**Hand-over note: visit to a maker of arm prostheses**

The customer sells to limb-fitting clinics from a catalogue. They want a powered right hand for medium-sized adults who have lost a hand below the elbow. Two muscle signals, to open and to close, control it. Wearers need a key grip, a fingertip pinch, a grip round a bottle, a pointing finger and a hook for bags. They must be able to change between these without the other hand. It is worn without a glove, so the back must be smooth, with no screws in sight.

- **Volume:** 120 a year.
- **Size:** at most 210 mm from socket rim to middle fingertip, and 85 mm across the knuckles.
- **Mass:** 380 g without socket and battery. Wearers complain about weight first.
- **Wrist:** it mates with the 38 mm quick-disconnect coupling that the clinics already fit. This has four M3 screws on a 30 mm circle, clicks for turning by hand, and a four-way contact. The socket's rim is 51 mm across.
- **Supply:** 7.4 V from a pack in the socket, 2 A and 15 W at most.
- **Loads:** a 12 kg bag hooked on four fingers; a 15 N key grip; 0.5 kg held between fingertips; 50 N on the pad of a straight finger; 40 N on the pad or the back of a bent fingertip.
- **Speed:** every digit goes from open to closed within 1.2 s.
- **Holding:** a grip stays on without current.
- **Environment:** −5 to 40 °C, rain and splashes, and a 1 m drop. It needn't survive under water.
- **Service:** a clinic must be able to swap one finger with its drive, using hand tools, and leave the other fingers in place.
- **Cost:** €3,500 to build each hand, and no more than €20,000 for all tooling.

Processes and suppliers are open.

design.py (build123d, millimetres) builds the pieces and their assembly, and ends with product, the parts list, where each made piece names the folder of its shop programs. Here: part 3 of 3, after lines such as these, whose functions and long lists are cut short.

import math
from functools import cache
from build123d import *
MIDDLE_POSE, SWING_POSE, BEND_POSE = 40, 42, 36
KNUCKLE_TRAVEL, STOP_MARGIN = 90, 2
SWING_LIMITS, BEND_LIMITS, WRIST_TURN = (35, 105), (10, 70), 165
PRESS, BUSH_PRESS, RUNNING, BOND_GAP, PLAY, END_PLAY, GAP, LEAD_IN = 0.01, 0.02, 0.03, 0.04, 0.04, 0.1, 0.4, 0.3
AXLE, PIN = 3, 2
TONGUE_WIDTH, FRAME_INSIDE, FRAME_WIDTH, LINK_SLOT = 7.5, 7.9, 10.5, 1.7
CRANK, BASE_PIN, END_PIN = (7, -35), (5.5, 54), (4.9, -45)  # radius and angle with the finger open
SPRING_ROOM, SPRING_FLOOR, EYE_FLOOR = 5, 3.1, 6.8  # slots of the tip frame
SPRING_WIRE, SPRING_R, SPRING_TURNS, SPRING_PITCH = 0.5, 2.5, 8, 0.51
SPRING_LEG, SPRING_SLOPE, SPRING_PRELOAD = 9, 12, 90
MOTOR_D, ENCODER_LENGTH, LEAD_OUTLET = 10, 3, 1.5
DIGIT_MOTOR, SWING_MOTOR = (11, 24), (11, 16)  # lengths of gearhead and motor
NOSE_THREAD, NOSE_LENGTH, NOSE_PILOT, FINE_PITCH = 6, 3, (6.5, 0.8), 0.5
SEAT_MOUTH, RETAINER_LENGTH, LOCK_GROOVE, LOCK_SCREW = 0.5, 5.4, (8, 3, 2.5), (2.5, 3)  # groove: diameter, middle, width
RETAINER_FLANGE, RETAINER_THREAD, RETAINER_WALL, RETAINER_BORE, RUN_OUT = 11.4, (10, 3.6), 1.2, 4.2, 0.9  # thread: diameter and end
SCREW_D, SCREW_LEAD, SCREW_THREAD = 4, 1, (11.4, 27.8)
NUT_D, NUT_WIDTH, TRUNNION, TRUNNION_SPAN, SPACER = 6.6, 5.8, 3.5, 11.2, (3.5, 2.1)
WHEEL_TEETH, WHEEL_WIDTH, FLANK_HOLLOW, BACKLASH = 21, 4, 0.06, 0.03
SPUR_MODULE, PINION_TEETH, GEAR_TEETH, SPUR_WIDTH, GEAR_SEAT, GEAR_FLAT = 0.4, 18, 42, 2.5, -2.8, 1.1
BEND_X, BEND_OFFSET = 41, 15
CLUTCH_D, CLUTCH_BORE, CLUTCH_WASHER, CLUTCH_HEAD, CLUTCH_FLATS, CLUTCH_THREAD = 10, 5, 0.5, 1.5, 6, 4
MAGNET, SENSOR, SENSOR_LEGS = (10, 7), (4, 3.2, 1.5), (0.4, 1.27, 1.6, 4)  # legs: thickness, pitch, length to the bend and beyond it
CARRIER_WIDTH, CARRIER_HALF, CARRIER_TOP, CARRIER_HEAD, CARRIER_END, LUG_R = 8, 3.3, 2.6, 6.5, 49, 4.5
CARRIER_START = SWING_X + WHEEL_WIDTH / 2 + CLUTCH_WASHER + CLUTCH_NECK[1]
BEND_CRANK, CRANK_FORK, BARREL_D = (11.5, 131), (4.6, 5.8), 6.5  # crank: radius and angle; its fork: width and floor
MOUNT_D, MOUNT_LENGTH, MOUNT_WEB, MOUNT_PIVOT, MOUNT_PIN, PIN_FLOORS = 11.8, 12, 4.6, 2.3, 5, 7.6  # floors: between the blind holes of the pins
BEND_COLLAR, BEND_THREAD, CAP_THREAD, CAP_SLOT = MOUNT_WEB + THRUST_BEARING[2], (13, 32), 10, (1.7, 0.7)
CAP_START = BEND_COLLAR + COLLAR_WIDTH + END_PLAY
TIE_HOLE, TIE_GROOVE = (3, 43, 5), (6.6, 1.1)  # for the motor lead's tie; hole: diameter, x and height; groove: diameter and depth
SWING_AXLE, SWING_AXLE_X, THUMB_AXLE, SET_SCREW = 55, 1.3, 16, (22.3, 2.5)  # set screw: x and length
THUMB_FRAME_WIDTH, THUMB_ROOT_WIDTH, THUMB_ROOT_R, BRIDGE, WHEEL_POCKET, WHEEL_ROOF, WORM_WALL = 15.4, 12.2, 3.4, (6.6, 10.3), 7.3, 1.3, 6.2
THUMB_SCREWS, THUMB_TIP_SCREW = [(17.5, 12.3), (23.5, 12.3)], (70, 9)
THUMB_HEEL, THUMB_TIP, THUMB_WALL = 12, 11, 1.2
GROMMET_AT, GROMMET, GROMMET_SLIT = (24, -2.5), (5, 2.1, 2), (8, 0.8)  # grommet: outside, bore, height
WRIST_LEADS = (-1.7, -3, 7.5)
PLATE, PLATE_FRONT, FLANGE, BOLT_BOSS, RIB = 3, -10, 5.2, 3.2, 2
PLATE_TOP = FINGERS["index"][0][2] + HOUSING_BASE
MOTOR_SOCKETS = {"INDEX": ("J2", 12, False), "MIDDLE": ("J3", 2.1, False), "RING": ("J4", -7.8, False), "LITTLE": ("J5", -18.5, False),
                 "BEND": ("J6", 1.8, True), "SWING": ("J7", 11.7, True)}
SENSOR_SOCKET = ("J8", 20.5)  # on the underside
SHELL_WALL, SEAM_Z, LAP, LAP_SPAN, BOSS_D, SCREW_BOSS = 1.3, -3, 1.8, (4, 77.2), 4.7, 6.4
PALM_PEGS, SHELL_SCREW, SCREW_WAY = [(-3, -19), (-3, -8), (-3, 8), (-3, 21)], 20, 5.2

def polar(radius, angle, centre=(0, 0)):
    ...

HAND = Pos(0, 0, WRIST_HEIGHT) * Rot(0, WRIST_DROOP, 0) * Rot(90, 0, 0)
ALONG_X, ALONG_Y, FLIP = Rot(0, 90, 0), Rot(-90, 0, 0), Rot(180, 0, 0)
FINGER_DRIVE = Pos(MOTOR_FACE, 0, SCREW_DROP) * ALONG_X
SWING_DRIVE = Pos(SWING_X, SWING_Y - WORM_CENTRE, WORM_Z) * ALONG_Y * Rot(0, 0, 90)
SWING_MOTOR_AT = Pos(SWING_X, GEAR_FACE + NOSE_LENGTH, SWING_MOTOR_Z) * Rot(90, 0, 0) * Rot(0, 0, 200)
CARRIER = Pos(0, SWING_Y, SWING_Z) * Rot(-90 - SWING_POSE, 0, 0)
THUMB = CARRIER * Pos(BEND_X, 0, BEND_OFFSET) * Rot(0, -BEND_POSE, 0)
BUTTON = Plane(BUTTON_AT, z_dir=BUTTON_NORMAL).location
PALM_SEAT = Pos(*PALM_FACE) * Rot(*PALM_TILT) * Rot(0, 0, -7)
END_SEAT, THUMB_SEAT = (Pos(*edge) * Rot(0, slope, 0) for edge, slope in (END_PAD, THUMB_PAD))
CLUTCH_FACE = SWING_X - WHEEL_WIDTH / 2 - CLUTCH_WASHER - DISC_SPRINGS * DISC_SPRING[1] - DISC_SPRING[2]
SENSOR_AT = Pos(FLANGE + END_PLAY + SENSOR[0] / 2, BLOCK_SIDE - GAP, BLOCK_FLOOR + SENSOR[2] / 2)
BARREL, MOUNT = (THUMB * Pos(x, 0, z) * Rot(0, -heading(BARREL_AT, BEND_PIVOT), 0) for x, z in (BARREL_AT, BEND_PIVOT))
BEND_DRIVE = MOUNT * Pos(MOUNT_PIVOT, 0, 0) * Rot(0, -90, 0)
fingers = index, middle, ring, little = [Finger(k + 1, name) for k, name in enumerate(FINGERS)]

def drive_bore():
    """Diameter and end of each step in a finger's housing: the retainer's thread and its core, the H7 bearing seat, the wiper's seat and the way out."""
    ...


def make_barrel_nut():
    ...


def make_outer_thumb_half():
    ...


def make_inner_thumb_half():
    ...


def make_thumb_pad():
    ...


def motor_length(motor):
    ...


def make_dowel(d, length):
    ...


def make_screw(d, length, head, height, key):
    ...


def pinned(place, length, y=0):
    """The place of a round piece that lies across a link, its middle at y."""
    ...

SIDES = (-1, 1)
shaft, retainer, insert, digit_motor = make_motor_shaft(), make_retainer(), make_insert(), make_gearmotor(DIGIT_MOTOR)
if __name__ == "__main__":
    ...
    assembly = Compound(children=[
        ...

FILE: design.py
        pinned(BARREL, CARRIER_WIDTH) * make_barrel_nut(),  # Barrel nut-1
        *[pinned(MOUNT, MOUNT_PIN, side * (PIN_FLOORS + END_PLAY + MOUNT_PIN) / 2) * make_dowel(AXLE, MOUNT_PIN) for side in SIDES],  # Mount pin
        HAND * THUMB * make_outer_thumb_half(),  # Outer thumb half-1
        HAND * THUMB * make_inner_thumb_half(),  # Inner thumb half-1
        HAND * THUMB * THUMB_SEAT * make_thumb_pad(),  # Thumb pad-1
        *[HAND * THUMB * Pos(x, side * (THUMB_FRAME_WIDTH / 2 + THUMB_WALL), z) * Rot(-90 * side, 0, 0) * make_screw(1.6, 3, 3, 1.6, 1.5)
          for side in SIDES for x, z in THUMB_SCREWS],  # Thumb screw
        pinned(THUMB * Pos(THUMB_TIP_SCREW[0], 0, THUMB_TIP_SCREW[1]), 0) * insert,  # Insert-5
        pinned(THUMB * Pos(THUMB_TIP_SCREW[0], 4, THUMB_TIP_SCREW[1]), 0) * make_screw(2, 8, 3.8, 2, 1.5),  # Thumb tip screw-1
    ])

    def at(place, x=0, y=0, z=0):
        return [round(v, 4) for v in (HAND * place * Pos(x, y, z)).position]

    def way(place, x=0, y=0, z=0):
        return [round(v, 6) for v in (HAND * place * Pos(x, y, z)).position - (HAND * place).position]

    def copies(piece, *numbers):
        return [f"{piece}-{n}" for n in numbers or (1, 2, 3, 4)]

    def own(finger, piece):
        """A finger's copy of a piece; frames, covers and coupling links come in three lengths."""
        if piece not in ("Finger frame", "Finger cover", "Coupling link"):
            return f"{piece}-{finger.number}"
        return {"index": f"{piece}-1", "ring": f"{piece}-2"}.get(finger.name, f"{finger.name.title()} {piece.lower()}-1")

    def pair(finger, piece):
        return copies(piece, 2 * finger.number - 1, 2 * finger.number)

    def thread(male, d, pitch, place, start, end):
        return {"male": male, "d": d, "pitch": pitch, "from": list((place * Pos(0, 0, start)).position), "to": list((place * Pos(0, 0, end)).position)}

    def put(names, place=None, x=0, y=0, z=0):
        """A step of the order: the copies come from (x, y, z) away, in the axes of a place."""
        step, travel = {"put": [names] if isinstance(names, str) else names}, math.hypot(x, y, z)
        return step | {"from": way(place, x / travel, y / travel, z / travel), "travel": round(travel, 1)} if travel else step

    def hinge(name, on, moves, place, axis=(0, 1, 0), **more):
        return {"name": name, "type": "hinge", "on": on, "moves": moves, "at": at(place), "axis": way(place, *axis), **more}

    PALM = Pos()
    NYLON, SOFT, ALLOY = ("PA12", "#232425 paint"), ("silicone", "black rubber"), ("aluminium 7075-T6", "black anodised aluminium")
    STAINLESS, BRONZE, ACETAL = ("stainless steel 303", "stainless steel"), ("phosphor bronze", "bronze"), ("acetal (POM)", "white plastic")
    BRIGHT_ALLOY, SPRING_STEEL = ("aluminium 7075-T6", "anodised aluminium"), ("stainless spring steel 301", "stainless steel")
    made = {
        NYLON: ["Socket end", "Back shell", "Palm shell", "Finger cover", "Middle finger cover", "Little finger cover", "Finger end", "Outer thumb half", "Inner thumb half"],
        SOFT: ["Button membrane", "Thumb boot", "Palm liner", "Neck seal"],
        ("rubber NBR", "black rubber"): ["Palm pad", "Finger pad", "Thumb pad", "Screw wiper"],
        ALLOY: ["Chassis", "Drive housing", "Finger frame", "Middle finger frame", "Little finger frame", "Tip frame", "Thumb carrier", "Thumb frame", "Motor mount"],
        BRIGHT_ALLOY: ["Wrist platform"],
        STAINLESS: ["Wrist ring", "Lead screw", "Thumb lead screw", "Swing pinion", "Clutch sleeve", "Clutch washer", "Clutch collar"],
        ("stainless steel 420", "stainless steel"): ["Swing worm"],
        ("stainless steel 420", "blackened steel"): ["Finger axle"],
        SPRING_STEEL: ["Drive link", "Coupling link", "Middle coupling link", "Little coupling link", "Return spring"],
        BRONZE: ["Drive nut", "Barrel nut", "Swing gear", "Retainer", "Worm bush", "Mount cap", "Finger bush", "Swing bush", "Worm wheel"],
        ACETAL: ["Right nut guide", "Left nut guide", "Crank spacer", "Board post"],
        ("FR4", "green plastic"): ["Controller board"],
    }
    pieces = {name: {"folder": name.lower().replace(" ", "_"), "material": material, "finish": finish} for (material, finish), names in made.items() for name in names}
    # The names give no grade: pins and screws are stainless
    catalogue = {
        f"ISO2338 3x{THUMB_AXLE}": ["Thumb axle"], f"ISO2338 3x{SWING_AXLE}": ["Swing axle"], f"ISO2338 3x{MOUNT_PIN}": ["Mount pin"],
        "ISO2338 2x10": ["Crank pin"], "ISO2338 2x6": ["Base pin", "End pin"],
        "ISO10642 M2x5": ["Guide screw", "Tip screw"], "ISO7045 M2x4": ["Axle screw"], "ISO4026 M2x2.5": ["Set screw"], "ISO4026 M2.5x3": ["Lock screw"],
        "ISO4762 M3x10": ["Wrist screw"], "ISO7380 M3x5": ["Housing screw"], f"ISO4762 M2x{SHELL_SCREW}": ["Shell screw"], "ISO4762 M2x12": ["Board screw"],
        "ISO4762 M2x8": ["Thumb tip screw"], "ISO4762 M1.6x3": ["Thumb screw"], "INSERT M2x4": ["Insert"], "ORING 35.5x1.5": ["Wrist seal"],
    }
    pieces |= {name: {"bought": part} for part, names in catalogue.items() for name in names}
    coupling = "quick-disconnect prosthetic wrist, 38 mm, with rotation detents and a 4-way coaxial contact, 8.4 V 4 A"
    pieces |= {
        "Wrist plug": {"bought": coupling, "material": "aluminium", "finish": "aluminium", "grams": 45},
        "Wrist receiver": {"bought": coupling, "material": "aluminium", "finish": "aluminium", "grams": 25},
        "Pivot bush": {"bought": "oil-filled sintered bronze bush 3 x 5 x 3", "material": "sintered bronze", "finish": "bronze", "grams": 0.25},
        "Heel bush": {"bought": "oil-filled sintered bronze flanged bush 3 x 5 x 4, flange 8 x 1.5", "material": "sintered bronze", "finish": "bronze", "grams": 0.65},
        "Disc spring": {"bought": "stainless disc spring DIN 2093 A 10, 10 x 5.2 x 0.5", "material": "stainless spring steel 301", "finish": "stainless steel", "grams": 0.22},
        "Swing magnet": {"bought": "NdFeB ring magnet 10 x 7 x 1.5, magnetised across its diameter", "material": "neodymium magnet", "finish": "nickel steel", "grams": 0.45},
        "Swing sensor": {"bought": "linear Hall sensor DRV5055A1, TO-92, 3.3 V 6 mA", "material": "epoxy", "finish": "black plastic", "grams": 0.1},
        **{f"Thrust bearing {half} race": {"bought": "thrust ball bearing F4-9M, 4 x 9 x 4, static rating 640 N", "material": "bearing steel 100Cr6", "finish": "steel", "grams": grams}
           for half, grams in (("housing", 0.45), ("shaft", 0.75))},
    }
    for name, size, grams in (("Finger gearmotor", DIGIT_MOTOR, 13), ("Thumb gearmotor", DIGIT_MOTOR, 13), ("Swing gearmotor", SWING_MOTOR, 10)):
        unit = f"coreless DC gear motor 10 x {size[1]} mm, 6 V, 12000 rpm, with 16:1 planetary gearhead, encoder and suppression capacitor"
        nose = thread(True, NOSE_THREAD, FINE_PITCH, Pos(), NOSE_PILOT[1], NOSE_LENGTH)
        pieces[name] = {"bought": unit, "material": "steel", "finish": "nickel steel", "grams": grams, "threads": [nose]}
        pieces[f"{name} shaft"] = {"bought": unit, "material": "steel", "finish": "steel", "grams": 0.3}
    nose_thread = lambda place, end: thread(False, NOSE_THREAD, FINE_PITCH, place, NOSE_PILOT[1] + END_PLAY, end)

    for name, threads in {
        "Retainer": [nose_thread(Pos(), RETAINER_LENGTH - RETAINER_WALL - RUN_OUT), thread(True, RETAINER_THREAD[0], FINE_PITCH, Pos(), SEAT_MOUTH + RUN_OUT, RETAINER_THREAD[1])],
        "Drive housing": [thread(False, RETAINER_THREAD[0], FINE_PITCH, FINGER_DRIVE, SEAT_MOUTH, drive_bore()[0][1])],
        "Chassis": [nose_thread(SWING_MOTOR_AT, NOSE_LENGTH)],
        "Motor mount": [nose_thread(Pos(), MOUNT_WEB), thread(False, CAP_THREAD, FINE_PITCH, Pos(), CAP_START - 0.8, MOUNT_LENGTH)],
        "Mount cap": [thread(True, CAP_THREAD, FINE_PITCH, Pos(), CAP_START, MOUNT_LENGTH)],
        "Clutch sleeve": [thread(True, CLUTCH_BORE, FINE_PITCH, Pos(0, 0, CARRIER_START - CLUTCH_FACE), -CLUTCH_WASHER, CLUTCH_THREAD)],
        "Thumb carrier": [thread(False, CLUTCH_BORE, FINE_PITCH, Pos(CARRIER_START, 0, 0) * ALONG_X, 0, CLUTCH_THREAD + 0.8)],
        "Lead screw": [thread(True, SCREW_D, SCREW_LEAD, Pos(), *SCREW_THREAD)],
        "Thumb lead screw": [thread(True, SCREW_D, SCREW_LEAD, Pos(), *BEND_THREAD)],
        "Drive nut": [thread(False, SCREW_D, SCREW_LEAD, ALONG_X, -NUT_D / 2, NUT_D / 2)],
        "Barrel nut": [thread(False, SCREW_D, SCREW_LEAD, Pos(0, 0, CARRIER_WIDTH / 2) * ALONG_X, -BARREL_D / 2, BARREL_D / 2)],
    }.items():
        pieces[name]["threads"] = threads
    pieces["Return spring"]["flexible"] = True

    bodies = {
        "socket": ["Socket end-1", "Wrist receiver-1"],
        "palm": ["Wrist plug-1", "Wrist seal-1", "Wrist ring-1", "Wrist platform-1", "Chassis-1", "Back shell-1", "Palm shell-1", "Button membrane-1", "Palm pad-1",
                 "Palm liner-1", "Neck seal-1", "Controller board-1", "Swing gearmotor-1", "Swing sensor-1", "Worm bush-1", "Heel bush-1", "Lock screw-1",
                 "Swing bush-1", "Pivot bush-3", *copies("Finger bush", 1, 3, 5, 7),
                 *[copy for piece in ("Wrist screw", "Insert", "Shell screw", "Board post", "Board screw", "Drive housing", "Housing screw", "Finger gearmotor",
                                      "Retainer", "Screw wiper", "Thrust bearing housing race", "Base pin", "Right nut guide", "Left nut guide") for copy in copies(piece)],
                 *[copy for f in fingers for copy in pair(f, "Guide screw")]],
        "swing motor shaft": ["Swing gearmotor shaft-1", "Swing pinion-1"],
        "swing worm": ["Swing worm-1", "Swing gear-1"],
        # The swing wheel turns with the carrier until its clutch slips
        "thumb carrier": ["Thumb carrier-1", "Thumb boot-1", "Swing axle-1", "Set screw-1", *copies("Pivot bush", 1, 2),
                          "Worm wheel-1", "Clutch sleeve-1", "Clutch washer-1", "Clutch collar-1", "Swing magnet-1", *copies("Disc spring", 1, 2, 3)],
        "thumb": ["Thumb frame-1", "Thumb axle-1", *copies("Mount pin", 1, 2),
                  "Outer thumb half-1", "Inner thumb half-1", "Thumb pad-1", *copies("Thumb screw"), "Insert-5", "Thumb tip screw-1"],
        "thumb motor": ["Motor mount-1", "Mount cap-1", "Thumb gearmotor-1", "Thrust bearing housing race-5"],
        "thumb screw": ["Thumb lead screw-1", "Thumb gearmotor shaft-1", "Thrust bearing shaft race-5"],
        "thumb nut": ["Barrel nut-1"],
    }
    # Beside these joins, all screws, the mount's cap and the gearheads' noses take medium thread lock, and bushes and pins go in with jointing compound
    # The pads are 50 Shore A nitrile, which takes glue: each is bonded over its whole back, with toughened cyanoacrylate, to a seat left bare of paint.
    joins = [
        ["Wrist receiver-1", "Socket end-1", "glue"], ["Button membrane-1", "Back shell-1", "snap"], ["Palm pad-1", "Palm shell-1", "glue"],
        ["Thumb boot-1", "Thumb carrier-1", "glue"], ["Palm liner-1", "Chassis-1", "glue"], *[["Thumb pad-1", f"{half} thumb half-1", "glue"] for half in ("Outer", "Inner")],
        ["Insert-5", "Outer thumb half-1", "press"], *[[copy, "Back shell-1", "press"] for copy in copies("Insert")],  # knurled, and set with heat
        ["Swing pinion-1", "Swing gearmotor shaft-1", "glue"], ["Swing gear-1", "Swing worm-1", "glue"],
        ["Clutch sleeve-1", "Thumb carrier-1", "glue"], ["Clutch collar-1", "Thumb carrier-1", "glue"],  # high-strength thread lock keeps the clutch's setting
        ["Swing magnet-1", "Clutch sleeve-1", "glue"], ["Swing sensor-1", "Chassis-1", "glue"], ["Neck seal-1", "Chassis-1", "glue"],
        *[[f"Pivot bush-{n}", "Thumb carrier-1" if n < 3 else "Chassis-1", "press"] for n in range(1, 4)],
        ["Swing bush-1", "Chassis-1", "press"], ["Heel bush-1", "Chassis-1", "press"],
    ]
    joints = [
        # The wrist's detents and stop lie inside the bought coupling and are not drawn
        hinge("wrist", "socket", "palm", PALM, (1, 0, 0), range=[-WRIST_TURN, WRIST_TURN], holds_by=["Wrist receiver-1", "Wrist plug-1"]),
        hinge("thumb swing", "palm", "thumb carrier", CARRIER * Pos(BEND_X, 0, 0), (-1, 0, 0), range=[limit - SWING_POSE for limit in SWING_LIMITS]),
        hinge("swing worm", "palm", "swing worm", SWING_DRIVE, (0, 0, 1)),
        hinge("swing motor", "palm", "swing motor shaft", SWING_MOTOR_AT, (0, 0, 1)),
        hinge("thumb bend", "thumb carrier", "thumb", THUMB, range=[BEND_POSE - limit for limit in BEND_LIMITS[::-1]]),
        hinge("thumb motor", "thumb", "thumb motor", MOUNT),
        hinge("thumb screw", "thumb motor", "thumb screw", BEND_DRIVE, (0, 0, 1)),
        {"name": "thumb nut", "type": "slide", "on": "thumb motor", "moves": "thumb nut", "at": at(BARREL), "axis": way(BEND_DRIVE, z=1)},
    ]
    stops = [*[{"joint": "thumb swing", "at": limit - SWING_POSE, "between": ["Thumb carrier-1", "Chassis-1"]} for limit in SWING_LIMITS],
             *[{"joint": "thumb bend", "at": BEND_POSE - limit, "between": ["Thumb frame-1", "Thumb carrier-1"]} for limit in BEND_LIMITS]]
    couples = [
        {"follows": "swing worm", "drive": "thumb swing", "ratio": -WHEEL_TEETH, "between": ["Swing worm-1", "Worm wheel-1"]},
        {"follows": "swing motor", "drive": "swing worm", "ratio": GEAR_TEETH / PINION_TEETH, "between": ["Swing pinion-1", "Swing gear-1"]},
        {"follows": "thumb screw", "drive": "thumb nut", "ratio": -360 / SCREW_LEAD, "between": ["Thumb lead screw-1", "Barrel nut-1"]},
    ]
    # Stall: swing 2.2 mN m x 16 x 42 / 18 x 21 x 0.26; knuckles and bend 4.6 mN m x 16 x 0.8, which gives 130 N from the screw.
    # A grip is tightened by a short pulse and held without current by the greased screws and worm, all of 5.4 degrees of lead.
    # The knuckle's lever is 5 mm when open and 7 mm at 55 degrees, the thumb's 10 mm at its stops and 11.5 mm between; the greater is listed
    # Ratings are for closing. A digit opens with a little over half of them, as its screw's collar then runs on bronze.
    # At power-up the knuckles and the bend run to their open stops at low current and zero their encoders there.
    # The swing's angle is read behind the clutch, by the Hall sensor; where it and the encoder part by 2 degrees, the encoder is reset and the thumb driven back.
    driven = [
        {"joint": "thumb swing", "by": ["Swing gearmotor-1", "Swing gearmotor shaft-1"], "rated": 0.18, "peak": 0.45, "speed": 90},
        {"joint": "thumb bend", "by": ["Thumb gearmotor-1", "Thumb gearmotor shaft-1"], "rated": 0.55, "peak": 1.5, "speed": 62},
    ]
    loops, springs = [{"between": ["thumb nut", "thumb carrier"], "at": at(BARREL), "axis": way(THUMB, y=1)}], []
    order = []

    def bearing(number):
        return [f"Thrust bearing {half} race-{number}" for half in ("housing", "shaft")]

    for f in fingers:
        n, mine = f.name, lambda piece: own(f, piece)
        frame, housing, tip, end = map(mine, ("Finger frame", "Drive housing", "Tip frame", "Finger end"))
        bushes, axles, axle_screws = (pair(f, piece) for piece in ("Finger bush", "Finger axle", "Axle screw"))
        bodies |= {
            f"{n} first segment": [frame, *axles, *axle_screws, *map(mine, ("Finger cover", "Crank pin", "Crank spacer", "Return spring"))],
            f"{n} end segment": [tip, end, bushes[1], *map(mine, ("Tip screw", "Finger pad", "End pin"))],
            f"{n} coupling link": [mine("Coupling link")],
            f"{n} drive links": pair(f, "Drive link"),
            f"{n} nut": [mine("Drive nut")],
            f"{n} screw": [*map(mine, ("Lead screw", "Finger gearmotor shaft", "Thrust bearing shaft race"))],
        }
        joins += [[a, b, "press"] for a, b in ((mine("Crank pin"), frame), (mine("Base pin"), housing), (mine("End pin"), tip), *zip(bushes, (housing, tip)))]
        joins += [[mine("Finger pad"), end, "glue"], [mine("Screw wiper"), housing, "glue"]]
        stops.append({"joint": f"{n} knuckle", "at": round(-f.bend, 1), "between": [frame, housing]})
        joints += [
            hinge(f"{n} knuckle", "palm", f"{n} first segment", f.base, range=[round(-f.bend, 1), round(KNUCKLE_TRAVEL - f.bend, 1)]),
            hinge(f"{n} middle joint", f"{n} first segment", f"{n} end segment", f.middle),
            hinge(f"{n} coupling link", "palm", f"{n} coupling link", f.coupler),
            {"name": f"{n} nut", "type": "slide", "on": "palm", "moves": f"{n} nut", "at": at(f.nut), "axis": way(f.base, 1)},
            hinge(f"{n} drive links", f"{n} nut", f"{n} drive links", f.nut),
            hinge(f"{n} screw", "palm", f"{n} screw", f.drive, (0, 0, 1)),
        ]
        loops += [{"between": [f"{n} coupling link", f"{n} end segment"], "at": at(f.end_pin), "axis": way(f.base, y=1)},
                  {"between": [f"{n} drive links", f"{n} first segment"], "at": at(f.crank_pin), "axis": way(f.base, y=1)}]
        couples.append({"follows": f"{n} screw", "drive": f"{n} nut", "ratio": -360 / SCREW_LEAD, "between": [mine("Lead screw"), mine("Drive nut")]})
        driven.append({"joint": f"{n} knuckle", "by": [mine("Finger gearmotor"), mine("Finger gearmotor shaft")], "rated": 0.33, "peak": 0.9, "speed": 113})
        springs.append({"copy": mine("Return spring"),
                        **{key: [f"{n} {body} segment", at(place * Rot(0, SPRING_SLOPE, 0), side * SPRING_LEG, side * (SPRING_ROOM - SPRING_WIRE) / 2, SPRING_R)]
                           for key, body, place, side in (("from", "first", f.middle, -1), ("to", "end", f.end, 1))}})
        links, guides = pair(f, "Drive link"), [mine("Right nut guide"), mine("Left nut guide"), *pair(f, "Guide screw")]
        order += [
            {"group": f"{n} nut and links", "steps": [put(mine("Drive nut")), put(links[0], f.base, y=-6), put(links[1], f.base, y=6)]},
            {"group": f"{n} tip", "steps": [
                put(tip), put(mine("Coupling link"), f.end, z=-10), put(mine("End pin"), f.end, y=-12), put(mine("Return spring"), f.end, z=12), put(bushes[1], f.end, y=12),
                put(end, f.end, 20), put(mine("Tip screw"), f.end, z=-8), put(mine("Finger pad"), f.end * END_SEAT, z=-12)]},
            {"group": f"{n} finger", "steps": [
                put(frame), put(mine("Finger cover"), f.first, 65), put(f"@{n} tip", f.coupler, 60), put(axles[1], f.base, y=18), put(axle_screws[1], f.base, y=-10)]},
            {"group": f"{n} spindle", "steps": [put(mine("Lead screw")), put(bearing(f.number), f.base, 25)]},
            {"group": f"{n} module", "steps": [
                put(housing), put(bushes[0], f.base, y=12), put(mine("Screw wiper"), f.base, -14),
                put(f"@{n} nut and links", f.base, y=-16), *[put(copy, f.base, y=6 * side) for copy, side in zip(guides, 2 * SIDES)],
                put(f"@{n} finger", f.base, 30, z=2), put(axles[0], f.base, y=20), put(axle_screws[0], f.base, y=-10), put(mine("Base pin"), f.base, y=-16),
                put(mine("Crank spacer"), f.base, z=-10), put(mine("Crank pin"), f.base, y=-16),
                put(f"@{n} spindle", f.base, -32), put(mine("Retainer"), f.base, -10), put([mine("Finger gearmotor"), mine("Finger gearmotor shaft")], f.base, -10)]},
        ]
    order += [
        {"group": "thumb drive", "steps": [
            put("Motor mount-1"), put(bearing(5), MOUNT, -12), put("Thumb lead screw-1", MOUNT, -12), put("Mount cap-1", MOUNT, -26),
            put(["Thumb gearmotor-1", "Thumb gearmotor shaft-1"], MOUNT, 10)]},
        {"group": "clutch", "steps": [
            put("Clutch sleeve-1"), *[put(copy, CARRIER, 14) for copy in (*copies("Disc spring", 1, 2, 3), "Clutch washer-1", "Worm wheel-1", "Clutch collar-1", "Neck seal-1")]]},
        {"group": "thumb half", "steps": [put("Outer thumb half-1"), put("Insert-5", THUMB, y=8)]},
        {"group": "thumb", "steps": [
            put("Thumb carrier-1"), put("Pivot bush-1", THUMB, y=-6), put("Pivot bush-2", THUMB, y=6), put("@clutch", CARRIER, -10), put("Swing magnet-1", CARRIER, -5),
            put("Barrel nut-1", THUMB, y=12), put("Thumb frame-1", THUMB, 20), put("Thumb axle-1", THUMB, y=20), put("@thumb drive", MOUNT, 45),
            put("Mount pin-1", THUMB, y=-8), put("Mount pin-2", THUMB, y=8), put("@thumb half", THUMB, y=-16), put("Inner thumb half-1", THUMB, y=16),
            put(copies("Thumb screw", 1, 2), THUMB, y=-10), put([*copies("Thumb screw", 3, 4), "Thumb tip screw-1"], THUMB, y=16),
            put("Thumb pad-1", THUMB * THUMB_SEAT, z=-8), put("Thumb boot-1", THUMB, 120)]},
        {"group": "back", "steps": [put("Back shell-1"), put(copies("Insert"), PALM, z=-12), put("Button membrane-1", BUTTON, z=10)]},
        {"group": "plug", "steps": [put("Wrist plug-1"), put("Wrist seal-1", PALM, -14)]},
        {"group": "socket", "steps": [put("Socket end-1"), put("Wrist receiver-1", PALM, 20)]},
        put("Chassis-1"), put("Swing bush-1", PALM, -14), put("Pivot bush-3", PALM, 45), put("Heel bush-1", PALM, y=-32), put("Swing worm-1", PALM, y=-32),
        put("Worm bush-1", PALM, y=-14), put("Lock screw-1", PALM, z=-12), put("Swing gear-1", PALM, y=-8),
        put(["Swing gearmotor-1", "Swing gearmotor shaft-1"], PALM, y=36), put("Swing pinion-1", PALM, y=-8), put("Swing sensor-1", PALM, y=8),
        put("Palm liner-1", PALM, z=-20), put("@thumb", PALM, z=-30), put("Swing axle-1", PALM, -60), put("Set screw-1", CARRIER, y=8),
        *[put(f"@{f.name} module", f.base, 70) for f in fingers], put(copies("Housing screw"), PALM, z=-10),
        put("Wrist platform-1", PALM, -10), put("Wrist ring-1", PALM, -6), put("@plug", PALM, -6), put(copies("Wrist screw"), PALM, -26),
        put(copies("Board post"), PALM, z=12), put("Controller board-1", PALM, z=15), put(copies("Board screw"), PALM, z=15),
        put("@back", PALM, z=35),
        {"put": ["Palm shell-1"], "turn": {"at": at(PALM, 94, 37, SEAM_Z), "axis": way(PALM, 0.96, -0.28), "angle": 15},  # threaded over the thumb and swung shut
         "path": [way(CARRIER, x, 0, z) for x, z in ((0, 4), (30, 27), (18, 9), (35, 42))]},
        put(copies("Shell screw"), PALM, z=-30), put("Palm pad-1", PALM_SEAT, z=-8),
        put("@socket", PALM, -22),
    ]

    # Rails: 7.4 V, 2 A from the protected two-cell pack in the wearer's socket, through the wrist's contact, J1 and a slow 2 A fuse; 3.3 V, 0.1 A from U2.
    # Bridges, 1 A each, a motor's stall current: U4 drives index (J2) and thumb swing (J7), U5 middle (J3) and thumb bend (J6), U6 ring (J4) and little (J5).
    # The digits close together at 0.3 A each and then tighten two at a time; the processor reads the shunts and holds the sum to 2 A.
    # Each encoder reaches the processor in its motor's lead, the swing sensor through J8, and the two muscle electrodes through J1.
    # All plugs go in with dielectric grease. Pack and electrodes are left out
    # The button has the processor drop the motors' rail; a watchdog reset drops it too.
    def socket(ref, under):
        """The plugs on the underside go in while the board is held above the hand."""
        end = {"board": "Controller board-1", "ref": ref, "out": way(PALM, -1), "keyed": "a dot of colour on each plug and its socket"}
        return end if under else end | {"after": "Board screw-1"}

    def motor_lead(name, motor, outlet, out, *run, **more):
        cores = ((f"{name}_M1", "red", 0.35), (f"{name}_M2", "black", 0.35), ("GND", "brown", 0.01), ("+3V3", "orange", 0.01),
                 (f"{name}_A", "yellow", 0.001), (f"{name}_B", "green", 0.001))
        return {"name": f"{name.title()} motor lead", "after": "Housing screw-1",
                "ends": {"motor": {"on": motor, "by": "lead", "at": at(outlet), "out": way(outlet, *out), "row": way(outlet, y=1), "pitch": 0.75},
                         "board": socket(*MOTOR_SOCKETS[name][::2])},
                "runs": [["motor", *run, "board"]],
                "wires": [[net, f"motor.{pin}", f"board.{pin}", f"AWG30 flex {colour}", amps] for pin, (net, colour, amps) in enumerate(cores, 1)], **more}

    side_outlet, end_outlet = Pos(-MOTOR_D / 2, 0, LEAD_OUTLET - motor_length(SWING_MOTOR)), Pos(0, 0, -motor_length(DIGIT_MOTOR))
    harnesses = [
        *[motor_lead(f.name.upper(), own(f, "Finger gearmotor"), f.drive * end_outlet, (0, 0, -1), length)
          for f, length in zip(fingers, (24, 22, 26, 31))],
        motor_lead("SWING", "Swing gearmotor-1", SWING_MOTOR_AT * side_outlet, (-1, 0, 0), 58,
                   at(PALM, 21, 17, 12), at(PALM, 17, 12, 17), at(PALM, 10, 9, 16), at(PALM, 14, 6, 13), at(PALM, 24, 10, 9)),
        motor_lead("BEND", "Thumb gearmotor-1", MOUNT * Pos(MOUNT_PIVOT + motor_length(DIGIT_MOTOR), 0, 0) * Rot(90, 0, 0), (1, 0, 0),
                   34, at(THUMB, 65, 2.5, 8.5), at(THUMB, 60, 5.4, 11), "can",
                   70, at(THUMB, 26, 3, 18), at(THUMB, 14, 6, 17), at(THUMB, 7, 7.6, 10), at(THUMB, 5.6, 7.4, 1), at(THUMB, 5, 6, -5.5), at(CARRIER, 48, 6, 5), "carrier",
                   36, at(PALM, 31, -1, -18.5), at(PALM, 25, -2.5, -15), "liner",
                   68, at(PALM, 21, -1, 2), at(PALM, 18, 0, 13), at(PALM, 12, 0, 17), at(PALM, 17, -2, 20), at(PALM, 24, -3, 16), at(PALM, 28, -1, 9), after="Mount pin-2",
                   holds={"can": {"tie": "Thumb gearmotor-1", "at": at(MOUNT, 18.5, 0, MOTOR_D / 2 + 1.1), "along": way(MOUNT, -1)},
                          "carrier": {"tie": "Thumb carrier-1", "at": at(CARRIER, TIE_HOLE[1], 5.1, 0.5), "along": way(CARRIER, -1)},
                          "liner": {"by": "Palm liner-1", "at": at(PALM, *GROMMET_AT, PLATE_TOP - PLATE + 0.6), "along": way(PALM, z=1), "after": "Swing axle-1"}}),
        {"name": "Sensor lead", "after": "Housing screw-1",
         "ends": {"sensor": {"on": "Swing sensor-1", "by": "solder", "at": at(SENSOR_AT, 0, *SENSOR_LEGS[2:]), "out": way(PALM, z=1), "row": way(PALM, 1), "pitch": SENSOR_LEGS[1]},
                  "board": socket(SENSOR_SOCKET[0], True)},
         "runs": [["sensor", 46, at(PALM, 10, 19, -2), at(PALM, 14, 21, -6), at(PALM, 18, 20, -2), at(PALM, 22, 21, 6), "board"]],
         "wires": [[net, f"sensor.{pin}", f"board.{pin}", f"AWG30 flex {colour}", 0.01]
                   for pin, (net, colour) in enumerate((("+3V3", "orange"), ("GND", "brown"), ("SWING_ANGLE", "blue")), 1)]},
        {"name": "Wrist lead", "after": "Wrist screw-1",
         "ends": {"wrist": {"on": "Wrist plug-1", "by": "lead", "at": at(PALM, *WRIST_LEADS), "out": way(PALM, 1), "row": way(PALM, y=1), "pitch": 1}, "board": socket("J1", True)},
         "runs": [["wrist", 62, at(PALM, 4, -4, 13), at(PALM, 9, -7, 20), at(PALM, 16, -12, 17), at(PALM, 19, -16, 9), at(PALM, 27, -12, 7.5), "board"]],
         "wires": [[net, f"wrist.{pin}", f"board.{pin}", f"AWG28 PTFE {colour}", amps] for pin, (net, colour, amps) in enumerate(
             (*[("VBAT", "red", 1)] * 2, *[("GND", "black", 1)] * 2, ("EMG_CLOSE", "grey", 0.001), ("EMG_OPEN", "white", 0.001)), 1)]},
    ]

    def grip(seconds, knuckles, swing, bend, wrist=0):
        move = {f"{f.name} knuckle": round(angle - f.bend, 1) for f, angle in zip(fingers, knuckles)}
        return {"move": move | {"thumb swing": swing - SWING_POSE, "thumb bend": BEND_POSE - bend, "wrist": wrist}, "seconds": seconds}

    def held(size, *points):
        return {"features": [{"at": [round(v, 3) for v in point], "size": size} for point in points]}

    cheek, on_side = (FRAME_INSIDE + FRAME_WIDTH) / 4, lambda point, y: (point[0], y, point[1])
    tolerances = {  # seats of pressed pins
        **{name: held("H6", on_side(polar(*CRANK), cheek)) for name in ("Finger frame", "Middle finger frame", "Little finger frame")},
        "Drive housing": held("H6", on_side(polar(*BASE_PIN), TONGUE_WIDTH / 4)),
        "Tip frame": held("H6", on_side(polar(*END_PIN), TONGUE_WIDTH / 4)),
    }

    product = {
        "name": "Bionic prosthetic hand",
        "yearly": 120,
        "pieces": pieces, "bodies": bodies, "joins": joins, "joints": joints, "stops": stops, "loops": loops, "couples": couples, "springs": springs, "drives": driven, "order": order,
        "harnesses": harnesses, "tolerances": tolerances,
        "bends": [["Thumb boot-1", copy] for copy in ("Outer thumb half-1", "Inner thumb half-1", "Thumb frame-1", "Palm shell-1")],  # the boot's lips
        "tools": [{"on": "Finger pad-1", "at": at(index.end * END_SEAT, 8, 0, -3), "payload_kg": 0.5}],  # held in a fingertip pinch
        "show": [
            grip(0.7, (0, 0, 0, 0), 42, 62),  # open
            grip(0.9, (39, 12, 6, 0), 65, 24),  # pinch
            grip(0.7, (4, 4, 4, 4), 95, 56, -35),  # the thumb opposes, the wrist is set
            grip(0.6, (40, 40, 48, 56), 95, 42, -35),  # round a bottle
            grip(0.6, (8, 20, 30, 40), 42, 42),
            grip(0.6, (0, 84, 84, 80), 38, 36),  # point
            grip(0.6, (60, 84, 84, 80), 38, 36),
            grip(0.5, (60, 84, 84, 80), 38, 19),  # key grip
            grip(0.4, (60, 60, 60, 60), 40, 36),
            grip(0.4, [f.bend for f in fingers], SWING_POSE, BEND_POSE),
        ],
        "stands": False, "mounted": ["Socket end-1"], "part_of": "forearm prosthesis",
        "spec": {"grams": 415, "volts": 7.4, "watts": 15, "celsius": [-5, 40], "use": "held", "drop_mm": 1000,
                 "loads": [*[{"on": own(f, "Finger frame"), "newtons": 30, "way": way(f.first, z=1), "at": at(f.first, f.length / 2)} for f in fingers],
                           *[{"on": own(f, "Finger end"), "newtons": 40, "way": way(f.end, z=side), "at": at(f.end * END_SEAT, 8)} for f, side in ((index, 1), (middle, -1))],
                           {"on": "Thumb pad-1", "newtons": 15, "way": way(THUMB, z=1), "at": at(THUMB * THUMB_SEAT, 10, 0, -4)}]},
    }
